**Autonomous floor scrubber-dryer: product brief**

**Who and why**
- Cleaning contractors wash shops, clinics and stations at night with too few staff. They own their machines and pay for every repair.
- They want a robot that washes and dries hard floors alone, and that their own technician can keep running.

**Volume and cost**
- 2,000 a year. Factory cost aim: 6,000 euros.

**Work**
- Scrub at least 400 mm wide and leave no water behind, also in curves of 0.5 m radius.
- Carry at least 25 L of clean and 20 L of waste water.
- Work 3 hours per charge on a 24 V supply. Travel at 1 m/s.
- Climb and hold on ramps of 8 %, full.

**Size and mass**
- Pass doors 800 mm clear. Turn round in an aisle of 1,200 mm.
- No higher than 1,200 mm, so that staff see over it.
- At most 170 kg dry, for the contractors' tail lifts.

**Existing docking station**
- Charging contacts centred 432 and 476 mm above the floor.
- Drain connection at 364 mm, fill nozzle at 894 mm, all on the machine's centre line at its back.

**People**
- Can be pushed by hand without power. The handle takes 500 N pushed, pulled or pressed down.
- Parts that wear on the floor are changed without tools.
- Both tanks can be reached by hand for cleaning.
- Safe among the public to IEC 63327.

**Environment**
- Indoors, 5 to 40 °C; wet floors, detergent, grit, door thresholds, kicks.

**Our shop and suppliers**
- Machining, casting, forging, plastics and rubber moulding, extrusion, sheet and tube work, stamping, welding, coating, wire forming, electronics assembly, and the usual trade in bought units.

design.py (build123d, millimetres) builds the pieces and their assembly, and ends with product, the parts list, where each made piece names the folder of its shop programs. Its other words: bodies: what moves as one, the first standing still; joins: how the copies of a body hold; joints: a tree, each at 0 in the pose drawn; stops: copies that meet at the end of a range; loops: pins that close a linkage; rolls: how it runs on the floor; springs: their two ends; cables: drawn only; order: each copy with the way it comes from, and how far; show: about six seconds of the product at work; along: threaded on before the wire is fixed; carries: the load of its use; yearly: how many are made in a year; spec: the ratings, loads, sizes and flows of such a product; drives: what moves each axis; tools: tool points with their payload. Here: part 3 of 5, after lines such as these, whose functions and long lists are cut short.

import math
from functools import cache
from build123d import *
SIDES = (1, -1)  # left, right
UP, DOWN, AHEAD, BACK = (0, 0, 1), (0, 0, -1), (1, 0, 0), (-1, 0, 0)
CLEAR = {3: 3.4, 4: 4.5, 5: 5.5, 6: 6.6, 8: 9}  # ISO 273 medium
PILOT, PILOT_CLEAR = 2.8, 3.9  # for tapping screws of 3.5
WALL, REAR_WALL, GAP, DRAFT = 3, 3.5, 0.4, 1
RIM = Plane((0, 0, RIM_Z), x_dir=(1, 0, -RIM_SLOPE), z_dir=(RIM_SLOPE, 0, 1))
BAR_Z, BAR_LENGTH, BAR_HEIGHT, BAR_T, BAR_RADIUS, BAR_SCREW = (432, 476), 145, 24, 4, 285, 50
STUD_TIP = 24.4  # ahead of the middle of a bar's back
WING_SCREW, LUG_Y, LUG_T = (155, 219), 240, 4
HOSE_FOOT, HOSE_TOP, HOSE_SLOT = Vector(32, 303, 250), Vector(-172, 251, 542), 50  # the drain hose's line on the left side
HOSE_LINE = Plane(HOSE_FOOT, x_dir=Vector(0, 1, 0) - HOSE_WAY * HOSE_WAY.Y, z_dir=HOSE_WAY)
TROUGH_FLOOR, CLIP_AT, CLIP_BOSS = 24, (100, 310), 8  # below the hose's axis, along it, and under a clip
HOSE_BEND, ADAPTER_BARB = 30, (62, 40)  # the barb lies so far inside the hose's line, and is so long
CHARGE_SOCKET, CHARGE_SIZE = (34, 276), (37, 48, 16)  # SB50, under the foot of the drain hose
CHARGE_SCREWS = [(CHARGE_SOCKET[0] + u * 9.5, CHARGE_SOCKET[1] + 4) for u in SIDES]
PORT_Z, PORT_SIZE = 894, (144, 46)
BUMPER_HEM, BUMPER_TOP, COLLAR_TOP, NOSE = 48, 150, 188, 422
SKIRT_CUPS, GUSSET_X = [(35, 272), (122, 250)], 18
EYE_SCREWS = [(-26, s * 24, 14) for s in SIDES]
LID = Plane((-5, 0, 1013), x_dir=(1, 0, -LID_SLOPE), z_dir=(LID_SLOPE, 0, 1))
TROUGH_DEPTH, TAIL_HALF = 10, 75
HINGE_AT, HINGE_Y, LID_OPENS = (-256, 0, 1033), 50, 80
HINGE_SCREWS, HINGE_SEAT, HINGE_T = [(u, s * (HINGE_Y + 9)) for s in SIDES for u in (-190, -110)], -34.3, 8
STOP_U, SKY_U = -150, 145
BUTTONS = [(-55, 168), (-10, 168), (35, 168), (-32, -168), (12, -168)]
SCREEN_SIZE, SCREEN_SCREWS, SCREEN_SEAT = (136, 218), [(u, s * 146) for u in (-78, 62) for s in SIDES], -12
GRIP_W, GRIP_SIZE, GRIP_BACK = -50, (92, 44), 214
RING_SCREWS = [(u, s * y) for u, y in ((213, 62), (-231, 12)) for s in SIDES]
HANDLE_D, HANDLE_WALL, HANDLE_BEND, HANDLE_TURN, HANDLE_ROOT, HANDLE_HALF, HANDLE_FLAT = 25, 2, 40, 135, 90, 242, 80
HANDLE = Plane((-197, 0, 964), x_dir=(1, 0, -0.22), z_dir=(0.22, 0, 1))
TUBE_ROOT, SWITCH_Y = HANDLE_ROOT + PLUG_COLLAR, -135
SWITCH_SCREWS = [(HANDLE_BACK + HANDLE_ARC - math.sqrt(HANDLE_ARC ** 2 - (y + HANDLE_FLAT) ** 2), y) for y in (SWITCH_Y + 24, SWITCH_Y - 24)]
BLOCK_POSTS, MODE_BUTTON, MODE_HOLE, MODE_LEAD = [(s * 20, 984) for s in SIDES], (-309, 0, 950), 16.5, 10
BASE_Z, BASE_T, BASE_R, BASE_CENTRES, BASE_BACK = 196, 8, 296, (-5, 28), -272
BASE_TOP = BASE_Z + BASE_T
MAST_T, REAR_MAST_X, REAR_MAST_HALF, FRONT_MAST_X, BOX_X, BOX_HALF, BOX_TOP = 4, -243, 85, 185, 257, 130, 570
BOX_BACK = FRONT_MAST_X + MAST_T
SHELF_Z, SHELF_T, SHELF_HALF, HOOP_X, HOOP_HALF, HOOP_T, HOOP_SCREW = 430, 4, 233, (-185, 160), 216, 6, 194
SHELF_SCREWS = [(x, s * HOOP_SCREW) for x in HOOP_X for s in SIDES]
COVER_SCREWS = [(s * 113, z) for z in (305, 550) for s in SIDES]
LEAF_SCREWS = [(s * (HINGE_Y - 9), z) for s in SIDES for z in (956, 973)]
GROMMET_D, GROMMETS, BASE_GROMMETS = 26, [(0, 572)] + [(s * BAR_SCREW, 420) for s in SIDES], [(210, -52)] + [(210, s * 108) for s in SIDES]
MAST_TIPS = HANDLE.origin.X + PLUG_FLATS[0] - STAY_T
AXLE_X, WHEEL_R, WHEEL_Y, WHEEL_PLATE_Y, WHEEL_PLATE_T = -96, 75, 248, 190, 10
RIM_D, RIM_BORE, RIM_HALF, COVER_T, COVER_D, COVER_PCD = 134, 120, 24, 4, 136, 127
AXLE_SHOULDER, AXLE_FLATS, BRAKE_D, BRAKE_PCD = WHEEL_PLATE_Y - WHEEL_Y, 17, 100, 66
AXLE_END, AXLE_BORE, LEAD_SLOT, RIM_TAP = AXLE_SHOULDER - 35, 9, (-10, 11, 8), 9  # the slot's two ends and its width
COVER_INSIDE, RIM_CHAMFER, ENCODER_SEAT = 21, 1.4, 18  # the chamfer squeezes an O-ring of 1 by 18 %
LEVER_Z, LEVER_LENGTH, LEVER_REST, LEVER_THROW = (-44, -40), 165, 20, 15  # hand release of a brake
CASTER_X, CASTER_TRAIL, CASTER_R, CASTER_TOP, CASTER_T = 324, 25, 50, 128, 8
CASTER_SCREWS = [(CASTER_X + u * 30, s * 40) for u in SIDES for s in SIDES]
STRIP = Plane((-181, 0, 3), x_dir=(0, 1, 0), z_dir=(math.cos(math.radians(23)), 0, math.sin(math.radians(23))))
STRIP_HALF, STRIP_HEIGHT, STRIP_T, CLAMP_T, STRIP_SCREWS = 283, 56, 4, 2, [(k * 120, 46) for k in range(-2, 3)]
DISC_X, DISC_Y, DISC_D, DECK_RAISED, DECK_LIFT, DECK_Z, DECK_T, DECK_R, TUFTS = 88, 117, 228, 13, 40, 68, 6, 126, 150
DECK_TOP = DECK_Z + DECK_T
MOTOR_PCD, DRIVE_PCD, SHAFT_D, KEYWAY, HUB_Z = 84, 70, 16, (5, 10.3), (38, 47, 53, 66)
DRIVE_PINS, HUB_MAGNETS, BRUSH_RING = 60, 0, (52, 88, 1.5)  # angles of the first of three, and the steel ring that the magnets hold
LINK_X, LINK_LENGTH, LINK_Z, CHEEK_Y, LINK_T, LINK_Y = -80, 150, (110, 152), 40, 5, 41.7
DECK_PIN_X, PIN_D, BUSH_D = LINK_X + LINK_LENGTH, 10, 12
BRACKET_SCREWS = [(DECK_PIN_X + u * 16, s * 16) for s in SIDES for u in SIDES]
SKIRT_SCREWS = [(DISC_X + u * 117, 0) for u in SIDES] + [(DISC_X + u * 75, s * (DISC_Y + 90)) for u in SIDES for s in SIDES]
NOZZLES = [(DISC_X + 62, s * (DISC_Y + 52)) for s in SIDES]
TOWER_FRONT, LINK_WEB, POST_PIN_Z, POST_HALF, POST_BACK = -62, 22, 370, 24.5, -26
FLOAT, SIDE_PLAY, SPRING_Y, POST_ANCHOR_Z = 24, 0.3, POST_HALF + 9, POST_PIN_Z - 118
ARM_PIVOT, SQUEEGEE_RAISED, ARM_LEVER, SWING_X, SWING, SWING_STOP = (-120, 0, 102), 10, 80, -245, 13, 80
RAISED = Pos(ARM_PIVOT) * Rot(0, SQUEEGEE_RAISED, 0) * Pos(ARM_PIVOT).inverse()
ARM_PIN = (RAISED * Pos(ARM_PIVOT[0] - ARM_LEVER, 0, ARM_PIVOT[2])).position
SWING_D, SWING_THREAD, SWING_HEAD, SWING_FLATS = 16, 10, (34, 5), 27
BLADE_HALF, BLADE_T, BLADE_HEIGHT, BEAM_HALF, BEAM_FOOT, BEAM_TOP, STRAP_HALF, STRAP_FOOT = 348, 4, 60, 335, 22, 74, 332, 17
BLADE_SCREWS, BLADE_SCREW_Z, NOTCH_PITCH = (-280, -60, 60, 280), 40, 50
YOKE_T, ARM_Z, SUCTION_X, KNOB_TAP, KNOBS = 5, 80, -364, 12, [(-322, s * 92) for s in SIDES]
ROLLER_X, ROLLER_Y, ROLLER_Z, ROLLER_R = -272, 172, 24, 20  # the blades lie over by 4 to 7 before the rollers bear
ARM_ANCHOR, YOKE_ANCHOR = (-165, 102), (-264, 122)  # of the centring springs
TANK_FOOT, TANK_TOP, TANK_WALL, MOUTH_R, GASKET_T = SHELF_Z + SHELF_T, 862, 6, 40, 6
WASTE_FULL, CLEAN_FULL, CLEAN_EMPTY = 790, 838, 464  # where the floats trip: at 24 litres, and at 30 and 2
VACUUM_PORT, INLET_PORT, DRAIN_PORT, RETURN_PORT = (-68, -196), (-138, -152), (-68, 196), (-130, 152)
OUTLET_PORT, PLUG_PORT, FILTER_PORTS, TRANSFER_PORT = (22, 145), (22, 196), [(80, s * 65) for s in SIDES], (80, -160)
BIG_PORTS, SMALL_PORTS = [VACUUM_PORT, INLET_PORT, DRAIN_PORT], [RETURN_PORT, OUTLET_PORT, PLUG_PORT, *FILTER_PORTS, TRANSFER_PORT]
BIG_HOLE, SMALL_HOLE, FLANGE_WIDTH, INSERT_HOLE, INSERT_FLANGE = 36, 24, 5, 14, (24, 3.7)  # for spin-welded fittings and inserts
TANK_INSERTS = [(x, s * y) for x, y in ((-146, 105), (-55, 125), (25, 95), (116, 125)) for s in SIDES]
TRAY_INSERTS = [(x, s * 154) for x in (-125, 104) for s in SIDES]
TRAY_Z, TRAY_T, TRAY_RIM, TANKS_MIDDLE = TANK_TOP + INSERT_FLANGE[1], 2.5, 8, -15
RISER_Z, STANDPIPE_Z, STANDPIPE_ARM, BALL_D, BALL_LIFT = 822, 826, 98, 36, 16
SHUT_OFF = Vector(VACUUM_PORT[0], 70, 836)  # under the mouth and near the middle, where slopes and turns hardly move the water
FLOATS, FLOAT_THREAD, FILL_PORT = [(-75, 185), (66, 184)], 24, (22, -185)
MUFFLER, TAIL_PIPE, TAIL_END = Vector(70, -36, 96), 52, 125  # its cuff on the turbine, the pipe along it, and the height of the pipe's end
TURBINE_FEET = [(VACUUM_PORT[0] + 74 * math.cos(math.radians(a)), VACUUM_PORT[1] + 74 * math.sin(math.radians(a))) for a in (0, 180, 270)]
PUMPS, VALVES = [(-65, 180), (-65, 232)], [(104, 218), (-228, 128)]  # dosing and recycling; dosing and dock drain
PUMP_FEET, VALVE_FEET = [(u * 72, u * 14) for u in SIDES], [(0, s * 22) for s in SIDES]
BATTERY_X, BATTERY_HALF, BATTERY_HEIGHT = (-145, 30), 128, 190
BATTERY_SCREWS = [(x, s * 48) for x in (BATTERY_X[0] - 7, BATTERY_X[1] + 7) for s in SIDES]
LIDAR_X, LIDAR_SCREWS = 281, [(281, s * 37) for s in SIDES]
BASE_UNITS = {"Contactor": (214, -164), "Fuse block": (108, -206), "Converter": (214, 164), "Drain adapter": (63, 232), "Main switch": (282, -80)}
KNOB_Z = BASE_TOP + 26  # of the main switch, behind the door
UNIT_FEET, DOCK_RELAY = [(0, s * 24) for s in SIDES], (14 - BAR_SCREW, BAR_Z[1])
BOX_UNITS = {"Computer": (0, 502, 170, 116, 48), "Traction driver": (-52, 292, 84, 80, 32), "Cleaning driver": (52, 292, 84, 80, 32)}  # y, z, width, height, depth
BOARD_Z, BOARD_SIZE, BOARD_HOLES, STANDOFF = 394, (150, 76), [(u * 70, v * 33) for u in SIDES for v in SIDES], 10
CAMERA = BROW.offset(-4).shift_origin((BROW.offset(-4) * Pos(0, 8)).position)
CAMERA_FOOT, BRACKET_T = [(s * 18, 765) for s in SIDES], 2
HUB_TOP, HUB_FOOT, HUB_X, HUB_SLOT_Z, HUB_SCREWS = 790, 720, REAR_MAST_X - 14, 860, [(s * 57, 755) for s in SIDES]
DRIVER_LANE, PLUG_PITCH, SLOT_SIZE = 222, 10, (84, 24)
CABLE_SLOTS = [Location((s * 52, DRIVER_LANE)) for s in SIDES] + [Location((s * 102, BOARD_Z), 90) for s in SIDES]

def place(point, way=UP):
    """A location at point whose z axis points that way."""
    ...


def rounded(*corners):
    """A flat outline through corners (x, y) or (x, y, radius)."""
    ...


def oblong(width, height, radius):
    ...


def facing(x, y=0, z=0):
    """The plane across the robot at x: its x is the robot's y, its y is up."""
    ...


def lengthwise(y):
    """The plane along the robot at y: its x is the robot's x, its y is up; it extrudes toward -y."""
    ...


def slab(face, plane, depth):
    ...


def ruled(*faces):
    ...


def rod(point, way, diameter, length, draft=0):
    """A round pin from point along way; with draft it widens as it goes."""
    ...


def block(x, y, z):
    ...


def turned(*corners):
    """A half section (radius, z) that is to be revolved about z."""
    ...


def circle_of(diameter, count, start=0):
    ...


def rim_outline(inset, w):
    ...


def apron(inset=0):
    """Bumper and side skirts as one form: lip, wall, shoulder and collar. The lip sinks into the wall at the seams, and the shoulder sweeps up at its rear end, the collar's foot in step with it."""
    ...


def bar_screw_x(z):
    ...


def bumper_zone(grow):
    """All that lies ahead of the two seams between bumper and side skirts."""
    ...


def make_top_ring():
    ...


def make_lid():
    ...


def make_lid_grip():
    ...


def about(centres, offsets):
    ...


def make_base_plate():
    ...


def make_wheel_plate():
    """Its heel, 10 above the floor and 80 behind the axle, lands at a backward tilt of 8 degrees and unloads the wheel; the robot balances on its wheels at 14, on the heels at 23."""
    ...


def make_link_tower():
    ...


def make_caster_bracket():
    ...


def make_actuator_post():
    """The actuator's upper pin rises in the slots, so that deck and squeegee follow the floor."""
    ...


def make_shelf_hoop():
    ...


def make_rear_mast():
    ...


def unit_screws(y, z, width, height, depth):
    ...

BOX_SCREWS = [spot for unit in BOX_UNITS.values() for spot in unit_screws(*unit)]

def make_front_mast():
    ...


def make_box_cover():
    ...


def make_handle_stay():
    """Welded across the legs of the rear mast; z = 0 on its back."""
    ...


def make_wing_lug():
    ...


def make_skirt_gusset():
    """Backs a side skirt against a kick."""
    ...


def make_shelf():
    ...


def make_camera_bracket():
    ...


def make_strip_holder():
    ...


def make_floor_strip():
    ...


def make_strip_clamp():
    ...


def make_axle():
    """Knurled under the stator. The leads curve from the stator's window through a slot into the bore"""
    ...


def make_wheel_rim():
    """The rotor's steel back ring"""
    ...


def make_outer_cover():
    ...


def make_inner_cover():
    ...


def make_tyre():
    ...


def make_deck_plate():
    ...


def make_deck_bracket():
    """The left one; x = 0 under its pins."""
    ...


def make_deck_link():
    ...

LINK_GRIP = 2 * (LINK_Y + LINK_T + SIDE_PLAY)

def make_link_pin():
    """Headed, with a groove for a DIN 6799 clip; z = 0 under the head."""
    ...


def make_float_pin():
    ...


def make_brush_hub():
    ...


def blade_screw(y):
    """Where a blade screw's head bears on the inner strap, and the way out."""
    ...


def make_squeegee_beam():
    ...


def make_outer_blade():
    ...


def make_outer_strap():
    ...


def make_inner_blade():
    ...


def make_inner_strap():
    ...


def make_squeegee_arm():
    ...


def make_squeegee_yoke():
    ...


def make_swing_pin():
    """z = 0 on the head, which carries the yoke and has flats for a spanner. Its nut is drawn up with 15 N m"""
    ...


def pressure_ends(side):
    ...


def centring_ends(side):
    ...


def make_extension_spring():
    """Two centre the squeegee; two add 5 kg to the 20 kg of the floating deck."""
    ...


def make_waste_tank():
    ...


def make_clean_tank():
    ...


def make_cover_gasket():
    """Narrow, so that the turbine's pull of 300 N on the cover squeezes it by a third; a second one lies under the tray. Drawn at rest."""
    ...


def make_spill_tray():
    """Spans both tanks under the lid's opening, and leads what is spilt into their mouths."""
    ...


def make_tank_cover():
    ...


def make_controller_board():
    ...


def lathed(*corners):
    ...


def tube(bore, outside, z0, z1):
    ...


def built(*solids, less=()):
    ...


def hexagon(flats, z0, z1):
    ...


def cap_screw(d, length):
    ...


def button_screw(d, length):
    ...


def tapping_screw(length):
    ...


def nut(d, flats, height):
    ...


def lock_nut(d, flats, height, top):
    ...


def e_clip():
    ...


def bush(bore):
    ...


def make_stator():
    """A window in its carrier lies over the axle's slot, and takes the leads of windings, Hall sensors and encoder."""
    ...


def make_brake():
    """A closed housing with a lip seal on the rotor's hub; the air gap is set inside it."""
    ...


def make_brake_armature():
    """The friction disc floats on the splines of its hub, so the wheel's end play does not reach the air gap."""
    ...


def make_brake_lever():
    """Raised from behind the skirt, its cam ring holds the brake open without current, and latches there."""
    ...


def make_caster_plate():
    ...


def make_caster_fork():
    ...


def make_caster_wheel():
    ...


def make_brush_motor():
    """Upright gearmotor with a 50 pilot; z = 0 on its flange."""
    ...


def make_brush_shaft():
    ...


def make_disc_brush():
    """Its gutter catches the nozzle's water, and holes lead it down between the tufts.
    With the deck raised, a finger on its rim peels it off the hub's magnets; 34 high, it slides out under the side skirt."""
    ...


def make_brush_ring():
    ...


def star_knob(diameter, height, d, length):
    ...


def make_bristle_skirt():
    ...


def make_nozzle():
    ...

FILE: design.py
def make_actuator():
    """z = 0 at its upper eye; the rod leaves downward."""
    return built(rod((0, -19.7, 0), (0, 1, 0), 22, 39.4), block((-9, 9), (-10, 10), (-20, 0)), slab(oblong(68, 38, 16), Plane((16, 0, -14)), -34), rod((0, 0, -40), DOWN, 26, 122), rod((32, 0, -40), DOWN, 36, 84),
                 less=[rod((0, -20, 0), (0, 1, 0), PIN_D + 0.1, 40), rod((0, 0, -22), DOWN, 18.1, 145)])


def make_actuator_rod():
    """z = 0 at its eye."""
    return built(rod((0, 0, 0), UP, 18, 165), rod((0, -10, 0), (0, 1, 0), 20, 20), less=[rod((0, -11, 0), (0, 1, 0), BUSH_D, 22)])


def make_roller():
    return lathed((4.05, 0.2), (ROLLER_R, 0.2, 4), (ROLLER_R, 15.8, 4), (4.05, 15.8))


def make_roller_bolt():
    """With a knob, so that a roller is changed by hand."""
    return built(lathed((0, -11), (3, -11), (3, 0), (3.99, 0), (3.99, 16), (6.5, 16), (6.5, 18), (12, 18), (12, 26, 2), (0, 26)), less=[rod((x, y, 20), UP, 7, 8) for x, y in circle_of(26.4, 6)])


def make_spring_anchor():
    return built(lathed((0, -4), (2, -4), (2, 0), (5, 0), (5, 7), (3.5, 7.5), (3.5, 13.3), (5, 13.5), (5, 15), (0, 15)), less=[hexagon(4, 12, 15)])


def make_suction_elbow():
    with BuildPart() as elbow:
        revolve(turned((15.25, 0), (19, 0), (19, 16), (14, 16), (14, 14.2), (15.25, 14.2)))
        revolve(Plane.XY.offset(16) * Face(Wire.make_circle(18), [Wire.make_circle(14.5)]), Axis((22, 0, 16), (0, 1, 0)), 80)
    return elbow.part


def port_fitting(d, socket, barb):
    """Spun by its hexagon until flange and spigot have welded to the tank; z = 0 on the tank's outside."""
    return built(rod((0, 0, 0), DOWN, d + 2 * FLANGE_WIDTH, 3), hexagon(d, -12, 0), rod((0, 0, 0), UP, d, 10), rod((0, 0, -12), DOWN, barb, 18), less=[rod((0, 0, 10), DOWN, socket, 12), rod((0, 0, 10), DOWN, barb - 3, 40)])


def make_tank_insert():
    """Blind and spin-welded; z = 0 on the tank's outside. Its flange locates the tank in the shelf, or sets the squeeze of the tray's gasket."""
    (flange, height), r = INSERT_FLANGE, INSERT_HOLE / 2
    return lathed((3, -height), (flange / 2, -height), (flange / 2, 0), (r, 0), (r, 9), (r - 1, 10), (0, 10), (0, 11 - height), (3, 11 - height))


def tank_pipe(level, arm):
    """Pushed into its fitting, with an elbow whose arm lies at that level; z = 0 at its foot."""
    top = level - SHELF_Z - 2
    with BuildPart() as pipe:
        revolve(turned((12.5, 0), (14, 0), (14.55, 1), (14.55, 12), (16, 12), (16, top - 25), (12.5, top - 25)))
        ring = Face(Wire.make_circle(16), [Wire.make_circle(12.5)])
        revolve(Plane.XY.offset(top - 25) * ring, Axis((0, 25, top - 25), BACK), 90)
        extrude(Plane((0, 25, top), z_dir=(0, 1, 0)) * ring, amount=arm - 25, dir=(0, 1, 0))
    return pipe.part


def make_shut_off():
    """Pushed into the standpipe's arm; z = 0 in the middle of its head. It draws downward, through a cage lined with mesh against mist.
    The ball floats half sunk, and rises to its seat at a level 17 above that at which the float switch trips."""
    start = Vector(VACUUM_PORT[0], VACUUM_PORT[1] + STANDPIPE_ARM + 1.5, STANDPIPE_Z) - SHUT_OFF
    head = lathed((0, 16), (23, 16), (23, -66), (0, -66))
    room = lathed((0, 13), (20, 13), (20, -13), (12.5, -13), (12.5, -16), (20, -16), (20, -63), (0, -63))
    windows = [Rot(0, 0, k * 45) * block((10, 25), (-5, 5), (-63, -19)) for k in range(8)]
    spigot = lambda d: rod(start + (0, 3, 0), (0, -1, 0), d, 17)
    return built(head, rod(start, -start, 32, start.length - 12), spigot(25.1), less=[room, spigot(22), rod(start - start.normalized() * 2.5, -start, 22, start.length - 15), *windows])


def make_filter_bag():
    """z = 0 at its cuff."""
    return built(slab(oblong(64, 110, 20), Plane((0, 55, 24)), -250), less=[slab(oblong(61, 107, 19), Plane((0, 55, 24)), -248), rod((0, -1, 0), (0, 1, 0), 31, 8)])


def make_strainer():
    return built(lathed((5, -10), (8, -10), (8, 0), (18, 0), (18, 55, 5), (0, 55), (0, 53), (16, 53), (16, 3), (5, 3)), less=[Rot(0, 0, k * 30) * block((10, 20), (-1.5, 1.5), (8, 47)) for k in range(12)])


def make_filter_head():
    """Its stem leads to the room round the cartridge. The side barb draws through a tube from the top of the cartridge's bore, which drives the air out."""
    body = lathed((5, -10), (8, -10), (8, 0), (45, 0), (50, 8), (50, 42), (42, 42), (42, 22), (14, 22), (14, 34), (7, 34), (7, 260), (5, 260), (5, 11.5), (0, 11.5), (0, 8.5), (5, 8.5))
    return built(body, rod((0, -45, 15), (0, -1, 0), 8, 15), less=[rod((0, 0, 15), (0, -1, 0), 5, 61), rod((0, 0, 5), (0, 1, 0), 5, 36), rod((0, 35, 2), UP, 5.5, 21)])


def make_transfer_elbow():
    return built(lathed((0, -10), (8, -10), (8, 0), (10, 0), (10, 22), (0, 22)), rod((0, 0, 15), AHEAD, 8, 24), less=[rod((0, 0, -10), UP, 10, 29), rod((0, 0, 15), AHEAD, 5, 25)])


def make_filter_bottle():
    ribs = [Rot(0, 0, k * 60) * block((38, 48), (-2, 2), (80, 262)) for k in range(6)]
    return built(lathed((38, 24), (42, 24), (42, 42), (46, 42), (42, 300, 25), (0, 300), (0, 296), (38, 296, 21)), *[rib.cut(rod((0, 0, 0), UP, 80, 300)) for rib in ribs])


def float_switch(*levels):
    """A stem from the tank's roof with a float at each level, the lowest first; z = 0 on the roof."""
    depths = [level - TANK_TOP for level in levels]
    floats = [corner for z in depths for corner in ((4, z - 12), (10.5, z - 12, 4), (10.5, z + 12, 4), (4, z + 12))]
    return built(hexagon(30, 0, 8), lathed((0, depths[0] - 18), (6, depths[0] - 18), (6, depths[0] - 16), (4, depths[0] - 16), *floats, (4, -10), (FLOAT_THREAD / 2, -10), (FLOAT_THREAD / 2, 0), (0, 0)))


def make_turbine():
    """z = 0 under its three ears; it draws at the top and blows forward."""
    ears = [Rot(0, 0, a) * block((40, 83), (-9, 9), (0, 4)) for a in (0, 180, 270)]
    return built(lathed((0, -8), (45, -8), (45, 62), (62, 70), (62, 122, 8), (16, 122), (16, 140), (14, 140), (14, 110), (0, 110)), *ears, rod((0, MUFFLER.Y, MUFFLER.Z), AHEAD, 38, MUFFLER.X + 15),
                 less=[rod((x - VACUUM_PORT[0], y - VACUUM_PORT[1], 0), UP, CLEAR[5], 4) for x, y in TURBINE_FEET] + [rod(MUFFLER - (15, 0, 0), AHEAD, 32, 31)])


def make_muffler():
    """z along the turbine's outlet, x downward. Its tail pipe takes the damp air through the base plate, away from the electrics."""
    reach = TURBINE_Z + MUFFLER.Z - TAIL_END
    return built(lathed((0, 0), (22, 0), (22, 16), (30, 22), (30, 90, 5), (0, 90)), rod((0, 0, TAIL_PIPE), AHEAD, 38, reach),
                 less=[rod((0, 0, 0), UP, 36.4, 15), rod((0, 0, 0), UP, 34, 78), rod((0, 0, TAIL_PIPE), AHEAD, 32, reach)])


def foot_plate(size, spots):
    return built(slab(oblong(*size, 4), Plane.XY, 3), less=[rod((x, y, 0), UP, CLEAR[4], 3) for x, y in spots])


def make_pump():
    return built(foot_plate((160, 46), PUMP_FEET), rod((62, 0, 27), BACK, 44, 75), block((5, 45), (-10, 10), (2, 8)), slab(oblong(48, 50, 8), Plane((-37, 0, 2)), 50), *[rod((-37, s * 13, 50), UP, 8, 18) for s in SIDES])


def make_valve():
    return built(foot_plate((28, 56), VALVE_FEET), block((-28, 28), (-13, 13), (2, 26)), rod((0, 0, 26), UP, 26, 34), *[rod((u * 21, 0, 26), UP, 8, 18) for u in SIDES])


def make_battery():
    (back, front), top = BATTERY_X, BASE_TOP + BATTERY_HEIGHT
    case = slab(oblong(front - back, 2 * BATTERY_HALF, 8), Plane(((back + front) / 2, 0, BASE_TOP)), BATTERY_HEIGHT)
    feet = [block((x - 7, x + 7), (y - 14, y + 14), (BASE_TOP, BASE_TOP + 3)) for x, y in BATTERY_SCREWS]
    return built(case, *feet, *[rod((-10, s * 100, top), UP, 16, 6) for s in SIDES], less=[rod((x, y, BASE_TOP), UP, CLEAR[6], 3) for x, y in BATTERY_SCREWS])


def base_unit(length, height):
    return built(foot_plate((length, 60), UNIT_FEET), slab(oblong(length, 34, 4), Plane.XY.offset(2), height), *[rod((u * (length / 2 - 9), 0, height), UP, 8, 10) for u in SIDES])


def make_main_switch():
    """Its terminals face the electronics box, and its knob the door."""
    height = KNOB_Z - BASE_TOP
    return built(foot_plate((40, 60), UNIT_FEET), slab(oblong(40, 34, 4), Plane.XY.offset(2), 42), rod((20, 0, height), AHEAD, 28, 5), block((24, 35), (-3, 3), (height - 13, height + 13)))


def make_charge_socket():
    width, length, height = CHARGE_SIZE
    screws = [(x - CHARGE_SOCKET[0], y - CHARGE_SOCKET[1]) for x, y in CHARGE_SCREWS]
    mouths = [block((u * 1.2, u * (width / 2 - 2)), (length / 2 - 13, length / 2), (2, height - 2)) for u in SIDES]
    tongues = [block((u * 4, u * 13), (length / 2 - 14, length / 2 - 3), (4, 6)) for u in SIDES]
    shell = built(slab(oblong(width, length, 1.5), Plane.XY, height), less=mouths + [rod((x, y, z), UP, d, height) for x, y in screws for d, z in ((CLEAR[3], 0), (6.5, height - 4))])
    return built(shell, *tongues)


def make_bar_stud():
    """Stud-welded to the back of a charging bar, in the bar's frame."""
    return built(rod((0, BAR_SCREW, 0), AHEAD, 5, STUD_TIP).intersect(rod((BAR_RADIUS, 0, -10), UP, 2 * BAR_RADIUS, 20)).solid())


def make_ring_lug():
    """Clamped between two nuts, so that no plastic lies in the contact."""
    return built(rod((0, 0, 0), UP, 10, 1), block((0, 11), (-4, 4), (0, 1)), rod((9, 0, 4.5), AHEAD, 8.6, 11), less=[rod((0, 0, 0), UP, 5.3, 1), rod((10, 0, 4.5), AHEAD, 7.1, 10)])


def box_unit(name):
    """A finned case on the back wall of the electronics box."""
    y, z, width, height, depth = BOX_UNITS[name]
    spots = unit_screws(*BOX_UNITS[name])
    fins = [block((BOX_BACK + depth - 8, BOX_BACK + depth), (y + k * 10 - 3, y + k * 10 + 3), (z - height, z + height)) for k in range(1 - width // 20, width // 20)]
    return built(block((BOX_BACK, BOX_BACK + depth), (y - width / 2, y + width / 2), (z - height / 2, z + height / 2)), *[block((BOX_BACK, BOX_BACK + 2), (u - 7, u + 7), (v - 7, v + 7)) for u, v in spots],
                 less=fins + [rod((BOX_BACK, u, v), AHEAD, CLEAR[4], 2) for u, v in spots])


def make_rear_hub():
    """Gathers the leads of lid, handle, floats and dock. Its sockets lie open on the back of the rear mast until the rear shell goes on."""
    return built(block((REAR_MAST_X - 24, REAR_MAST_X), (-50, 50), (HUB_FOOT, HUB_TOP)), *[block((REAR_MAST_X - 2, REAR_MAST_X), (y - 7, y + 7), (z - 7, z + 7)) for y, z in HUB_SCREWS],
                 less=[rod((REAR_MAST_X, y, z), BACK, CLEAR[4], 2) for y, z in HUB_SCREWS])


def make_lidar():
    """Hung head down; z = 0 on the base plate."""
    return built(foot_plate((30, 86), [(0, y) for _, y in LIDAR_SCREWS]), slab(oblong(56, 56, 6), Plane.XY, 38), lathed((0, -49), (22, -49, 1), (22, -44), (20.5, -43), (21.5, -10), (22.5, -10), (22.5, 1), (0, 1)))


def make_depth_camera():
    return built(slab(oblong(90, 25, 11), Plane.XY, -25), less=[rod((s * 22.5, 0, -25), UP, 3, 6) for s in SIDES] + [rod((y, 0, 0), DOWN, 9, 1) for y in (-30, -8, 14, 30)])


def make_corner_sensor():
    """Looks out through the bumper's window, and down at the floor."""
    return built(slab(oblong(38, 66, 10), Plane((-13, 0, 10)), 4), slab(oblong(9, 54, 3), Plane((-8, 0, 13)), 15), rod((-12, 0, 11), DOWN, 14, 77), slab(oblong(56, 34, 5), Plane((-12, 0, -65)), -4),
                 less=[rod(spot, DOWN, PILOT_CLEAR, 4) for spot in EYE_SCREWS] + [rod((-3.5, y, 22), BACK, 7, 1) for y in (-16, 0, 16)])


def make_safety_edge():
    with BuildPart() as edge:
        add(apron(-3.5))
        add(bumper_zone(-1).intersect(block((200, 450), (-330, 330), (BUMPER_HEM + 1, BUMPER_HEM + 10))), mode=Mode.INTERSECT)
        add(apron(), mode=Mode.SUBTRACT)
    return edge.part


def make_light_strip():
    with BuildPart() as light:
        extrude(rim_outline(13, -2), amount=4, dir=UP)
        extrude(rim_outline(18, -2), amount=4, dir=UP, mode=Mode.SUBTRACT)
        add(block((-225, 40), (100, 300), (-3, 3)), mode=Mode.INTERSECT)
    return light.part


def make_stop_button():
    return lathed((0, -42), (11, -42), (11, 0), (15, 0), (15, 3), (17, 4), (17, 10), (15.5, 11), (15.5, 13), (19, 14), (19, 20, 3), (0, 21))


def panel_unit(head, height, depth):
    """A round unit with an M16 x 1 barrel; z = 0 on the panel."""
    return lathed((0, -depth), (8, -depth), (8, 0), (head / 2, 0), (head / 2 - 1, height), (head / 2 - 3, height), (head / 2 - 3, height - 0.6), (0, height - 0.6))


def make_screen():
    tabs = [block((u - 6, u + 6), (0.7 * y, y + math.copysign(6, y)), (SCREEN_SEAT - 2.5, SCREEN_SEAT)) for u, y in SCREEN_SCREWS]
    return built(slab(oblong(152, 234, 4), Plane.XY.offset(0.8), -19), *tabs, less=[rod((u, y, SCREEN_SEAT), DOWN, PILOT_CLEAR, 3) for u, y in SCREEN_SCREWS])


def make_hinge_post():
    """The fixed part of a torque hinge, with a heel for the leaf's lug; y = 0 in its middle."""
    x, _, z = HINGE_AT
    front, half = REAR_MAST_X + MAST_T, HINGE_T / 2
    arm = rounded((front, 948), (front + HINGE_T, 948), (front + HINGE_T, z + half, 8), (x, z + half), (x, z - half), (front, z - half - 4))
    return built(slab(arm, lengthwise(9), 18), rod((x, -9, z), (0, 1, 0), 12, 18), rod((x, -27, z), (0, 1, 0), 8, 54), block((x + 10, front + HINGE_T), (-27, 27), (z - 17, z - 9.5)),
                 less=[rod((front, 0, height), AHEAD, 5, HINGE_T) for _, height in LEAF_SCREWS[:2]])


def make_hinge_leaf():
    """In the lid's frame; y = 0 in its middle. Its lug is drawn against the heel, and turned back to the shut lid."""
    x, _, z = HINGE_AT
    lug = slab(rounded((x - 4, z - 3), (x + 5, z - 13), (x + 10, z - 13), (x + 10, z - 8), (x + 4, z - 2)), lengthwise(8.5), 17).rotate(Axis(HINGE_AT, (0, 1, 0)), LID_OPENS)
    knuckle = LID.to_local_coords(Vector(HINGE_AT))
    return built(rod(knuckle - (0, 8.5, 0), (0, 1, 0), 13, 17), block((knuckle.X, HINGE_SCREWS[1][0] + 8), (-8.5, 8.5), (HINGE_SEAT - HINGE_T, HINGE_SEAT)), LID.location.inverse() * lug,
                 less=[rod(knuckle - (0, 9, 0), (0, 1, 0), 8.05, 18)] + [rod((u, 0, HINGE_SEAT), DOWN, PILOT_CLEAR, HINGE_T) for u, _ in HINGE_SCREWS[:2]])


def make_thumb_switch():
    """Under the right half of the handle, in the handle's frame"""
    (x0, y0), (x1, y1) = SWITCH_SCREWS
    top = -HANDLE_D / 2
    plate = slab(rounded((x0 - 14, y0 + 7), (x1 - 14, y1 - 7), (x1 + 12, y1 - 7), (x0 + 12, y0 + 7)), Plane.XY.offset(top), -3)
    body = [block((-116, -84), (SWITCH_Y - 16, SWITCH_Y + 16), (top - 2, top - 31)), block((-134, -116), (SWITCH_Y - 18, SWITCH_Y + 18), (top - 1, top - 36)), rod((-134, SWITCH_Y, top - 21), BACK, 22, 12), block((-152, -145), (SWITCH_Y - 8, SWITCH_Y + 8), (top - 23, top - 19))]
    return built(plate, *body, less=[rod((x, y, top), DOWN, PILOT_CLEAR, 3) for x, y in SWITCH_SCREWS])


def make_drain_spout():
    lean = Vector(math.sin(math.radians(8)), 0, math.cos(math.radians(8)))
    return built(rod((0, 0, 0), UP, 38, 4), rod((0, 0, 0), DOWN, 20, 30), rod((0, 0, 2), lean, 18, 57), less=[rod((0, 0, -28), UP, 12, 32), rod((0, 0, 2), lean, 12, 58), rod((0, 0, -21), (0, -1, 0), 11.9, 11)])


def make_fill_funnel():
    """Behind the slit port; the dock's nozzle seals in its throat and fills under mains pressure. z = 0 on the mast."""
    return built(foot_plate((110, 26), [(s * 48, 0) for s in SIDES]), ruled(Plane.XY.offset(2) * oblong(30, 22, 9), Plane.XY.offset(26) * oblong(80, 34, 14)), rod((0, 0, 1), DOWN, 8, 22),
                 less=[ruled(Plane.XY.offset(4) * oblong(24, 16, 7), Plane.XY.offset(26.1) * oblong(76, 30, 12)), rod((0, 0, 5), DOWN, 5, 30)])


def make_drain_hose():
    """Corrugated, with a cuff at each end and a cap; in the frame of its line."""
    bend, cuff, top = HOSE_BEND, CLIP_AT[1] - 18, (HOSE_TOP - HOSE_FOOT).length + 14
    ribs = [(r, bend + 6 * k + up) for k in range(int((cuff - bend) / 6)) for r, up in ((16, 0), (18, 1.5), (18, 4.5))]
    pivot = Axis((-bend, 0, bend), (0, 1, 0))
    with BuildPart() as hose:
        revolve(turned((14, bend), *ribs, (16, cuff), (18, cuff), (18, top - 22), (20, top - 22), (20, top, 6), (0, top), (0, top - 3), (14, top - 3)))
        revolve(Plane.XY.offset(bend) * Face(Wire.make_circle(16), [Wire.make_circle(14)]), pivot, 90)
        add([tube(30, 36, bend - 1, bend + 1).rotate(pivot, turn) for turn in range(6, 80, 12)])
        add(place((-bend, 0, 0), BACK) * tube(27.4, 33, 0, 18))
    return hose.part


def make_drain_adapter():
    """Stands on the base plate, and joins the tank's hose of 16 to the drain hose of 32."""
    line, (x, y) = HOSE_LINE.location, BASE_UNITS["Drain adapter"]
    body = [rod((-HOSE_BEND - 1, 0, 0), BACK, 28, 20), rod((-HOSE_BEND - 18, 0, 0), BACK, 34, 28), rod((-ADAPTER_BARB[0], 0, 0), UP, 16, ADAPTER_BARB[1])]
    bores = [rod((-HOSE_BEND, 0, 0), BACK, 23, 42), rod((-ADAPTER_BARB[0], 0, 0), UP, 13, ADAPTER_BARB[1] + 1)]
    return built(*[line * b for b in body], Pos(x, y, BASE_TOP) * foot_plate((20, 60), UNIT_FEET), block((x - 10, x - 5), (y + 1, y + 17), (BASE_TOP + 2, HOSE_FOOT.Z - 2)), less=[line * b for b in bores])


def grommet(hole, length):
    """Pushed in; z = 0 under its flange."""
    return lathed((hole / 2 - 2, -length), (hole / 2 - 0.3, -length), (hole / 2 + 0.4, 1 - length), (hole / 2 + 0.4, 0), (hole / 2 + 3, 0), (hole / 2 + 3, 2), (hole / 2 - 2, 2))


def make_slot_grommet():
    """Pushed in; z = 0 under its flange."""
    outline = lambda grow, z: Plane.XY.offset(z) * oblong(SLOT_SIZE[0] + 2 * grow, SLOT_SIZE[1] + 2 * grow, SLOT_SIZE[1] / 2 + grow)
    with BuildPart() as part:
        extrude(outline(3, 0), amount=2)
        extrude(outline(0.4, 0), amount=-MAST_T - 1)
        extrude(outline(-2, 2), amount=-MAST_T - 3, mode=Mode.SUBTRACT)
    return part.part


def make_hose_clip():
    """In the frame of the hose's line, about z = 0."""
    return built(tube(35.9, 39, -7, 7), block((-TROUGH_FLOOR, -17), (-7, 7), (-7, 7)),
                 less=[rod((0, 0, -8), UP, 35.9, 16), block((9, 25), (-25, 25), (-8, 8)), rod((-TROUGH_FLOOR, 0, 0), AHEAD, PILOT_CLEAR, 3), rod((2 - TROUGH_FLOOR, 0, 0), AHEAD, 8, 8)])


# ---------------------------------------------------------------- places

WHEELS = [Location(Plane((AXLE_X, s * WHEEL_Y, WHEEL_R), x_dir=AHEAD, z_dir=(0, s, 0))) for s in SIDES]
OVER = Rot(180, 0, 0)
DISCS = [Pos(DISC_X, s * DISC_Y) for s in SIDES]
PIVOTS = [(x, z) for x in (LINK_X, DECK_PIN_X) for z in LINK_Z]
LINK_PINS = PIVOTS + [ARM_PIVOT[::2], (ARM_PIN.X, ARM_PIN.Z)]
POSTS = [DECK_PIN_X, ARM_PIN.X]
SOCKET_Z = SHELF_Z + 14
TURBINE_Z = BASE_TOP + 15
RISER_END = (INLET_PORT[0], INLET_PORT[1] + 72, RISER_Z)
LUGS = [Location(Plane((bar_screw_x(z) + 4.7, s * BAR_SCREW, z), x_dir=(0, s, 0), z_dir=AHEAD)) for z, s in zip(BAR_Z, SIDES)]  # minus, plus
FILTERS = [Location((x, y, SOCKET_Z), turn) for (x, y), turn in zip(FILTER_PORTS, (45, 225))]
TRANSFER = Location((*TRANSFER_PORT, SOCKET_Z), 45)
BALL = SHUT_OFF + (0, 0, BALL_D / 2 - 63)


def clip_place(x, y, z):
    return Location(Plane((x, y, z), x_dir=DOWN, z_dir=(0, -1, 0)))


def spring_place(start, end):
    return place(end + (start - end).normalized() * 6, start - end)


def handle_root(side):
    return Location(Plane(HANDLE.origin + (0, side * HANDLE_ROOT, 0), x_dir=AHEAD, z_dir=(0, side, 0)))


if __name__ == "__main__":
    m4x6, m4x8, tapper, panel_nut, link_bush = button_screw(4, 6), button_screw(4, 8), tapping_screw(9.5), nut(16, 24, 8), bush(PIN_D)
    magnet = lathed((0, 0), (5, 0), (5, 3), (0, 3))
    wheel_plate, post, hoop, lug = make_wheel_plate(), make_actuator_post(), make_shelf_hoop(), make_wing_lug()
    link, link_pin, float_pin, actuator, actuator_rod = make_deck_link(), make_link_pin(), make_float_pin(), make_actuator(), make_actuator_rod()

    def at(places, piece):
        return [spot * piece for spot in places]

    def in_wheels(piece, spots=(Location(),)):
        return [wheel * spot * piece for wheel in WHEELS for spot in spots]

    assembly = Compound(children=[
        make_base_plate(),  # Base plate-1
        *at([lengthwise(y).location for y in (WHEEL_PLATE_Y, WHEEL_PLATE_T - WHEEL_PLATE_Y)], wheel_plate),  # Wheel plate
        STRIP.location * make_strip_holder(),  # Strip holder-1
        make_link_tower(),  # Link tower-1
        make_caster_bracket(),  # Caster bracket-1
        *at([Pos(x, 0) for x in POSTS], post),  # Actuator post
        make_rear_mast(),  # Rear mast-1
        make_front_mast(),  # Front mast-1
        facing(MAST_TIPS, 0, HANDLE.origin.Z).location * make_handle_stay(),  # Handle stay-1
        *at([lengthwise(y).location * Pos(WING_SCREW) for y in (LUG_Y, LUG_T - LUG_Y)], lug),  # Wing lug
        *at([Pos(x, 0) for x in HOOP_X], hoop),  # Shelf hoop
        *at([facing(GUSSET_X).location, Rot(0, 0, 180) * facing(-GUSSET_X - LUG_T).location], make_skirt_gusset()),  # Skirt gusset

        *in_wheels(make_axle()),  # Axle
        *in_wheels(make_stator()),  # Stator
        *in_wheels(tube(54, 76, ENCODER_SEAT, ENCODER_SEAT + 1.2)),  # Encoder head
        *in_wheels(tube(58, 72, COVER_INSIDE - 1.2, COVER_INSIDE)),  # Encoder ring
        *in_wheels(make_wheel_rim()),  # Wheel rim
        *in_wheels(tube(111, RIM_BORE - 0.06, -19, 19)),  # Magnet ring
        *in_wheels(make_tyre()),  # Tyre
        *in_wheels(make_outer_cover()),  # Outer cover
        *in_wheels(make_inner_cover(), [OVER]),  # Inner cover
        *in_wheels(tube(17, 22.8, 0, 10), [Pos(0, 0, 15)]),  # Small inner ring
        *in_wheels(tube(23.2, 35, 0, 10), [Pos(0, 0, 15)]),  # Small outer ring
        *in_wheels(tube(25, 32, 0, 12), [Pos(0, 0, -25)]),  # Large inner ring
        *in_wheels(tube(32.5, 47, 0, 12), [Pos(0, 0, -25)]),  # Large outer ring
        *in_wheels(tube(25.05, 35.2, -34, -27)),  # Shaft seal
        *in_wheels(built(Solid.make_torus(RIM_BORE / 2 + 0.5, 0.5)), [Pos(0, 0, s * (RIM_HALF - 0.42)) for s in SIDES]),  # Cover seal
        *in_wheels(lathed((3.5, -2), (6, -2), (6, 0), (AXLE_BORE / 2 + 0.3, 0), (AXLE_BORE / 2 + 0.3, 10), (3.5, 10)), [Pos(0, 0, AXLE_END)]),  # Lead seal
        *in_wheels(button_screw(3, 10), [turn * Pos(x, y, RIM_HALF + COVER_T) for turn in (OVER, Rot()) for x, y in circle_of(COVER_PCD, 6, 30)]),  # Wheel screw
        *in_wheels(make_brake()),  # Brake
        *in_wheels(make_brake_armature()),  # Brake armature
        *at([wheel * Rot(0, 0, s * LEVER_REST) for wheel, s in zip(WHEELS, SIDES)], make_brake_lever()),  # Brake lever
        *in_wheels(tube(17, 30, 0, 3), [Pos(0, 0, AXLE_SHOULDER - WHEEL_PLATE_T) * OVER]),  # Axle washer
        *in_wheels(lock_nut(16, 24, 14.8, 19.6), [Pos(0, 0, AXLE_SHOULDER - WHEEL_PLATE_T - 3) * OVER]),  # Axle nut
        *at([place((AXLE_X + u, s * (WHEEL_PLATE_Y - WHEEL_PLATE_T), WHEEL_R + v), (0, -s, 0)) for s in SIDES for u, v in circle_of(BRAKE_PCD, 3, 90)], cap_screw(6, 20)),  # Brake screw
        Pos(CASTER_X, 0) * make_caster_plate(),  # Caster plate-1
        Pos(CASTER_X, 0) * make_caster_fork(),  # Caster fork-1
        place((CASTER_X - CASTER_TRAIL, 0, CASTER_R), (0, 1, 0)) * make_caster_wheel(),  # Caster wheel-1
        *at([place((x, y, CASTER_TOP - 4), DOWN) for x, y in CASTER_SCREWS], cap_screw(8, 12)),  # Caster screw

        STRIP.location * Pos(0, 0, -STRIP_T) * make_floor_strip(),  # Floor strip-1
        STRIP.location * Pos(0, 0, -STRIP_T - CLAMP_T) * make_strip_clamp(),  # Strip clamp-1
        *at([STRIP.location * Pos(u, v, -STRIP_T - CLAMP_T) * OVER for u, v in STRIP_SCREWS], star_knob(18, 8, 4, 10)),  # Strip screw

        *at([Pos(LINK_X, 0, z) for z in LINK_Z], link),  # Deck link
        *at([place((x, s * LINK_Y, z), (0, s, 0)) for z in LINK_Z for x in (LINK_X, DECK_PIN_X) for s in SIDES], link_bush),  # Link bush
        *at([place((x, LINK_GRIP / 2, z), (0, 1, 0)) for x, z in LINK_PINS], link_pin),  # Link pin
        *at([clip_place(x, -LINK_GRIP / 2, z) for x, z in LINK_PINS], e_clip()),  # Link clip
        *at([Pos(x, 0, POST_PIN_Z) for x in POSTS], actuator),  # Actuator
        *at([Pos(DECK_PIN_X, 0, LINK_Z[1]), Pos(ARM_PIN)], actuator_rod),  # Actuator rod
        *at([place((x, s * 10, z), (0, -s, 0)) for x, z in LINK_PINS[3::2] for s in SIDES], link_bush),  # Eye bush
        *at([place((x, 0, POST_PIN_Z), (0, 1, 0)) for x in POSTS], float_pin),  # Float pin
        *at([clip_place(x, s * (POST_HALF + SIDE_PLAY + 0.5) + 0.5, POST_PIN_Z) for x in POSTS for s in SIDES], e_clip()),  # Float clip
        *at([place((DECK_PIN_X, s * POST_HALF, POST_ANCHOR_Z), (0, s, 0)) for s in SIDES], make_spring_anchor()),  # Post anchor
        make_deck_plate(),  # Deck plate-1
        *at([Location((DECK_PIN_X, 0), turn) for turn in (0, 180)], make_deck_bracket()),  # Deck bracket
        *at([Pos(x, y, DECK_TOP + LINK_T) for x, y in BRACKET_SCREWS], cap_screw(5, 10)),  # Bracket screw
        make_bristle_skirt(),  # Bristle skirt-1
        *at([Pos(x, y, DECK_TOP + 2) for x, y in SKIRT_SCREWS], m4x6),  # Bristle screw
        *at([Pos(x, y, DECK_TOP) for x, y in NOZZLES], make_nozzle()),  # Nozzle
        *at([disc * Pos(0, 0, DECK_TOP) for disc in DISCS], make_brush_motor()),  # Brush motor
        *at(DISCS, make_brush_shaft()),  # Brush shaft
        *at([disc * Pos(x, y, DECK_Z) * OVER for disc in DISCS for x, y in circle_of(MOTOR_PCD, 4, 45)], cap_screw(6, 16)),  # Motor screw
        *at(DISCS, make_brush_hub()),  # Brush hub
        *at([disc * Pos(x, y, HUB_Z[2] - 16) for disc in DISCS for x, y in circle_of(DRIVE_PCD, 3, DRIVE_PINS)], lathed((0, 0), (2.4, 0), (3, 0.6), (3, 15.4), (2.4, 16), (0, 16))),  # Drive pin
        *at(DISCS, make_disc_brush()),  # Disc brush
        *at(DISCS, make_brush_ring()),  # Brush ring
        *at([disc * Pos(x, y, HUB_Z[1]) for disc in DISCS for x, y in circle_of(DRIVE_PCD, 3, HUB_MAGNETS)], lathed((0, 0), (5, 0), (5, 6), (0, 6))),  # Hub magnet
        *at([disc * Pos(0, 0, HUB_Z[0]) * OVER for disc in DISCS], tube(8.4, 24, 0, 2)),  # Hub washer
        *at([disc * Pos(0, 0, HUB_Z[0] - 2) * OVER for disc in DISCS], button_screw(8, 20)),  # Hub screw

        RAISED * make_squeegee_arm(),  # Squeegee arm-1
        *at([place((ARM_PIVOT[0], s * LINK_Y, ARM_PIVOT[2]), (0, s, 0)) for s in SIDES], link_bush),  # Arm bush
        RAISED * make_squeegee_yoke(),  # Squeegee yoke-1
        RAISED * place((SWING_X, 0, BEAM_TOP + YOKE_T), DOWN) * bush(SWING_D),  # Swing bush-1
        RAISED * Pos(SWING_X, 0, BEAM_TOP + YOKE_T) * tube(24.3, 44, 0, 0.95),  # Thrust washer-1
        RAISED * Pos(SWING_X, 0, BEAM_TOP - SIDE_PLAY) * make_swing_pin(),  # Swing pin-1
        RAISED * Pos(SWING_X + SWING_STOP, 0, ARM_Z) * OVER * cap_screw(8, 16),  # Stop screw-1
        RAISED * Pos(SWING_X, 0, ARM_Z + LINK_T) * lock_nut(SWING_THREAD, 16, 8.4, 11.4),  # Swing nut-1
        RAISED * Pos(SWING_X + SWING_STOP, 0, ARM_Z + LINK_T) * lock_nut(8, 13, 6.8, 9.2),  # Stop screw nut-1
        *at([RAISED * place((ROLLER_X, s * ROLLER_Y, ROLLER_Z), (0, s, 0)) for s in SIDES], make_roller()),  # Roller
        *at([RAISED * place((ROLLER_X, s * ROLLER_Y, ROLLER_Z), (0, s, 0)) for s in SIDES], make_roller_bolt()),  # Roller bolt
        *at([RAISED * place((ROLLER_X, s * (ROLLER_Y - YOKE_T), ROLLER_Z), (0, -s, 0)) for s in SIDES], tube(6, 20, 0, 6)),  # Roller nut
        *at([RAISED * place((ARM_ANCHOR[0], s * (LINK_Y + LINK_T), ARM_ANCHOR[1]), (0, s, 0)) for s in SIDES], make_spring_anchor()),  # Arm anchor
        *at([RAISED * Pos(YOKE_ANCHOR[0], s * YOKE_ANCHOR[1], BEAM_TOP + YOKE_T) for s in SIDES], make_spring_anchor()),  # Yoke anchor
        *at([RAISED * spring_place(*centring_ends(s)) for s in SIDES] + [spring_place(*pressure_ends(s)) for s in SIDES], make_extension_spring()),  # Extension spring
        RAISED * make_squeegee_beam(),  # Squeegee beam-1
        RAISED * make_outer_blade(),  # Outer blade-1
        RAISED * make_outer_strap(),  # Outer strap-1
        RAISED * make_inner_blade(),  # Inner blade-1
        RAISED * make_inner_strap(),  # Inner strap-1
        *at([RAISED * place(*blade_screw(y)) for y in BLADE_SCREWS[1:3]], star_knob(18, 8, 5, 55)),  # Long blade screw
        *at([RAISED * place(*blade_screw(y)) for y in BLADE_SCREWS[::3]], star_knob(18, 8, 5, 40)),  # Short blade screw
        *at([RAISED * Pos(x, y, BEAM_TOP + YOKE_T) for x, y in KNOBS], star_knob(32, 18, 8, 16)),  # Squeegee knob
        RAISED * Location((SUCTION_X, 0, BEAM_TOP), -42) * make_suction_elbow(),  # Suction elbow-1

        make_battery(),  # Battery-1
        *at([Pos(x, y, BASE_TOP + 3) for x, y in BATTERY_SCREWS], cap_screw(6, 10)),  # Battery screw
        *at([Pos(x, y, BASE_TOP) for x, y in TURBINE_FEET], lathed((0, -6), (2.5, -6), (2.5, 0), (9, 0), (9, 15), (2.5, 15), (2.5, 8), (0, 8))),  # Isolator
        Pos(*VACUUM_PORT, TURBINE_Z) * make_turbine(),  # Turbine-1
        *at([Pos(x, y, TURBINE_Z + 4) for x, y in TURBINE_FEET], cap_screw(5, 10)),  # Turbine screw
        Location(Plane(MUFFLER + (*VACUUM_PORT, TURBINE_Z), x_dir=DOWN, z_dir=AHEAD)) * make_muffler(),  # Muffler-1
        *at([Pos(x, y, BASE_TOP) for x, y in PUMPS], make_pump()),  # Pump
        *at([Pos(x, y, BASE_TOP) for x, y in VALVES], make_valve()),  # Valve
        Pos(*BASE_UNITS["Contactor"], BASE_TOP) * base_unit(46, 50),  # Contactor-1
        Pos(*BASE_UNITS["Fuse block"], BASE_TOP) * base_unit(50, 24),  # Fuse block-1
        Pos(*BASE_UNITS["Converter"], BASE_TOP) * base_unit(58, 42),  # Converter-1
        Pos(*BASE_UNITS["Main switch"], BASE_TOP) * make_main_switch(),  # Main switch-1
        Pos(*CHARGE_SOCKET, BASE_TOP) * make_charge_socket(),  # Charge socket-1
        *at([Pos(x, y, BASE_TOP + CHARGE_SIZE[2] - 4) for x, y in CHARGE_SCREWS], cap_screw(3, 16)),  # Socket screw
        make_drain_adapter(),  # Drain adapter-1
        Pos(LIDAR_X, 0, BASE_TOP) * make_lidar(),  # Lidar-1
        *at([Pos(x, y, BASE_TOP + 3) for x, y in about(PUMPS, PUMP_FEET) + about(VALVES, VALVE_FEET) + about(BASE_UNITS.values(), UNIT_FEET) + LIDAR_SCREWS], cap_screw(4, 8)),  # Foot screw
        box_unit("Computer"),  # Computer-1
        box_unit("Traction driver"),  # Traction driver-1
        box_unit("Cleaning driver"),  # Cleaning driver-1
        make_rear_hub(),  # Rear hub-1
        facing(REAR_MAST_X, *DOCK_RELAY).location * OVER * base_unit(46, 30),  # Dock relay-1
        *at([place((REAR_MAST_X - 3, y, z), BACK) for y, z in about([DOCK_RELAY], UNIT_FEET)], m4x8),  # Relay screw
        *at([place((REAR_MAST_X, y, z), BACK) for y, z in GROMMETS], grommet(GROMMET_D, MAST_T + 1)),  # Mast grommet
        *at([Pos(x, y, BASE_TOP) for x, y in BASE_GROMMETS + NOZZLES[:1]], grommet(GROMMET_D, BASE_T + 1)),  # Base grommet
        *at([facing(BOX_BACK).location * slot for slot in CABLE_SLOTS] + [facing(REAR_MAST_X + MAST_T, 0, HUB_SLOT_Z).location], make_slot_grommet()),  # Slot grommet
        place((REAR_MAST_X, *MODE_BUTTON[1:]), BACK) * grommet(14, MAST_T + 1),  # Button grommet-1
        *at([place((BOX_BACK + 2, y, z), AHEAD) for y, z in BOX_SCREWS + CAMERA_FOOT] + [place((REAR_MAST_X - 2, y, z), BACK) for y, z in HUB_SCREWS], m4x6),  # Box screw
        *at([facing(BOX_BACK, y, BOARD_Z + z).location for y, z in BOARD_HOLES], built(hexagon(5.5, 0, STANDOFF), rod((0, 0, 0), DOWN, 3, 4), less=[rod((0, 0, STANDOFF), DOWN, 3, 7)])),  # Standoff
        facing(BOX_BACK + STANDOFF, 0, BOARD_Z).location * make_controller_board(),  # Controller board-1
        *at([facing(BOX_BACK + STANDOFF + 1.6, y, BOARD_Z + z).location for y, z in BOARD_HOLES], button_screw(3, 6)),  # Board screw
        make_box_cover(),  # Box cover-1
        *at([place((BOX_X + MAST_T, y, z), AHEAD) for y, z in COVER_SCREWS], m4x8),  # Cover screw
        make_camera_bracket(),  # Camera bracket-1
        CAMERA.location * make_depth_camera(),  # Depth camera-1
        *at([CAMERA.location * Pos(s * 22.5, 0, -27) * OVER for s in SIDES], button_screw(3, 6)),  # Camera screw

        make_shelf(),  # Shelf-1
        *at([Pos(x, y, TANK_FOOT) for x, y in SHELF_SCREWS], cap_screw(6, 10)),  # Shelf screw
        make_waste_tank(),  # Waste tank-1
        make_clean_tank(),  # Clean tank-1
        *at([Pos(x, y, TANK_FOOT) for x, y in TANK_INSERTS] + [Pos(x, y, TANK_TOP) * OVER for x, y in TRAY_INSERTS], make_tank_insert()),  # Tank insert
        *at([Pos(x, y, SHELF_Z) * OVER for x, y in TANK_INSERTS], tube(6.4, 35, 0, 1.5)),  # Tank washer
        *at([Pos(x, y, SHELF_Z - 1.5) * OVER for x, y in TANK_INSERTS] + [Pos(x, y, TRAY_Z + TRAY_T) for x, y in TRAY_INSERTS], button_screw(6, 10)),  # Tank screw
        *at([Pos(x, y, TANK_FOOT) for x, y in BIG_PORTS[:2]], port_fitting(BIG_HOLE, 29, 32)),  # Large fitting
        Pos(*DRAIN_PORT, TANK_FOOT) * port_fitting(BIG_HOLE, 29, 16),  # Drain fitting-1
        *at([Pos(x, y, TANK_FOOT) for x, y in SMALL_PORTS] + [Pos(*FILL_PORT, TANK_TOP) * OVER], port_fitting(SMALL_HOLE, 16, 8)),  # Small fitting
        Pos(*VACUUM_PORT, SHELF_Z + 2) * tank_pipe(STANDPIPE_Z, STANDPIPE_ARM),  # Standpipe-1
        Pos(SHUT_OFF) * make_shut_off(),  # Shut-off-1
        Pos(BALL) * built(Solid.make_sphere(BALL_D / 2)),  # Float ball-1
        Pos(*INLET_PORT, SHELF_Z + 2) * tank_pipe(RISER_Z, 80),  # Inlet riser-1
        Pos(RISER_END) * make_filter_bag(),  # Filter bag-1
        *at([Pos(x, y, SOCKET_Z) for x, y in (RETURN_PORT, OUTLET_PORT)], make_strainer()),  # Strainer
        Pos(*PLUG_PORT, SOCKET_Z) * lathed((0, -10), (7, -10), (8.8, -7), (8.8, 0), (14, 0), (14, 4), (5, 6), (5, 16), (9, 20), (0, 23)),  # Tank plug-1
        *at(FILTERS, make_filter_head()),  # Filter head
        TRANSFER * make_transfer_elbow(),  # Transfer elbow-1
        *at([Pos(x, y, SOCKET_Z) for x, y in FILTER_PORTS], lathed((13.95, 22), (32, 22), (32, 272), (8, 274), (8, 296), (0, 296), (0, 268), (13.95, 268))),  # Cartridge
        *at([Pos(x, y, SOCKET_Z) for x, y in FILTER_PORTS], make_filter_bottle()),  # Filter bottle
        Pos(*FLOATS[0], TANK_TOP) * float_switch(WASTE_FULL),  # Float switch-1
        Pos(*FLOATS[1], TANK_TOP) * float_switch(CLEAN_EMPTY, CLEAN_FULL),  # Level probe-1
        *at([Pos(0, 0, TRAY_Z + TRAY_T - TANK_TOP), Pos(0, 0, (TRAY_Z - TANK_TOP - GASKET_T) / 2)], make_cover_gasket()),  # Cover gasket
        make_spill_tray(),  # Spill tray-1
        make_tank_cover(),  # Tank cover-1
        facing(REAR_MAST_X, 0, PORT_Z).location * OVER * make_fill_funnel(),  # Fill funnel-1
        *at([place((REAR_MAST_X - 3, s * 48, PORT_Z), BACK) for s in SIDES], m4x8),  # Funnel screw

        RIM.location * make_top_ring(),  # Top ring-1
        *at([RIM.location * Pos(u, y, -TROUGH_DEPTH) for u, y in RING_SCREWS], m4x8),  # Ring screw
        *at([RIM.location * Pos(0, 0, 2 - TROUGH_DEPTH) * turn for turn in (Rot(), OVER)], make_light_strip()),  # Light strip
        LID.location * make_lid(),  # Lid-1
        LID.location * make_lid_grip(),  # Lid grip-1
        LID.location * make_screen(),  # Screen-1
        *at([LID.location * Pos(u, y, SCREEN_SEAT - 2.5) * OVER for u, y in SCREEN_SCREWS], tapper),  # Screen screw
        LID.location * Pos(STOP_U, 0) * make_stop_button(),  # Stop button-1
        LID.location * Pos(STOP_U, 0, -WALL) * OVER * nut(22, 27, 5),  # Stop nut-1
        *at([LID.location * Pos(u, y) for u, y in BUTTONS], panel_unit(20, 1.5, 28)),  # Lid button
        *at([LID.location * Pos(SKY_U, 0, -3), LID.location * place((GRIP_BACK, 0, GRIP_W + 4), AHEAD)], panel_unit(25, 2, 20)),  # Lid camera
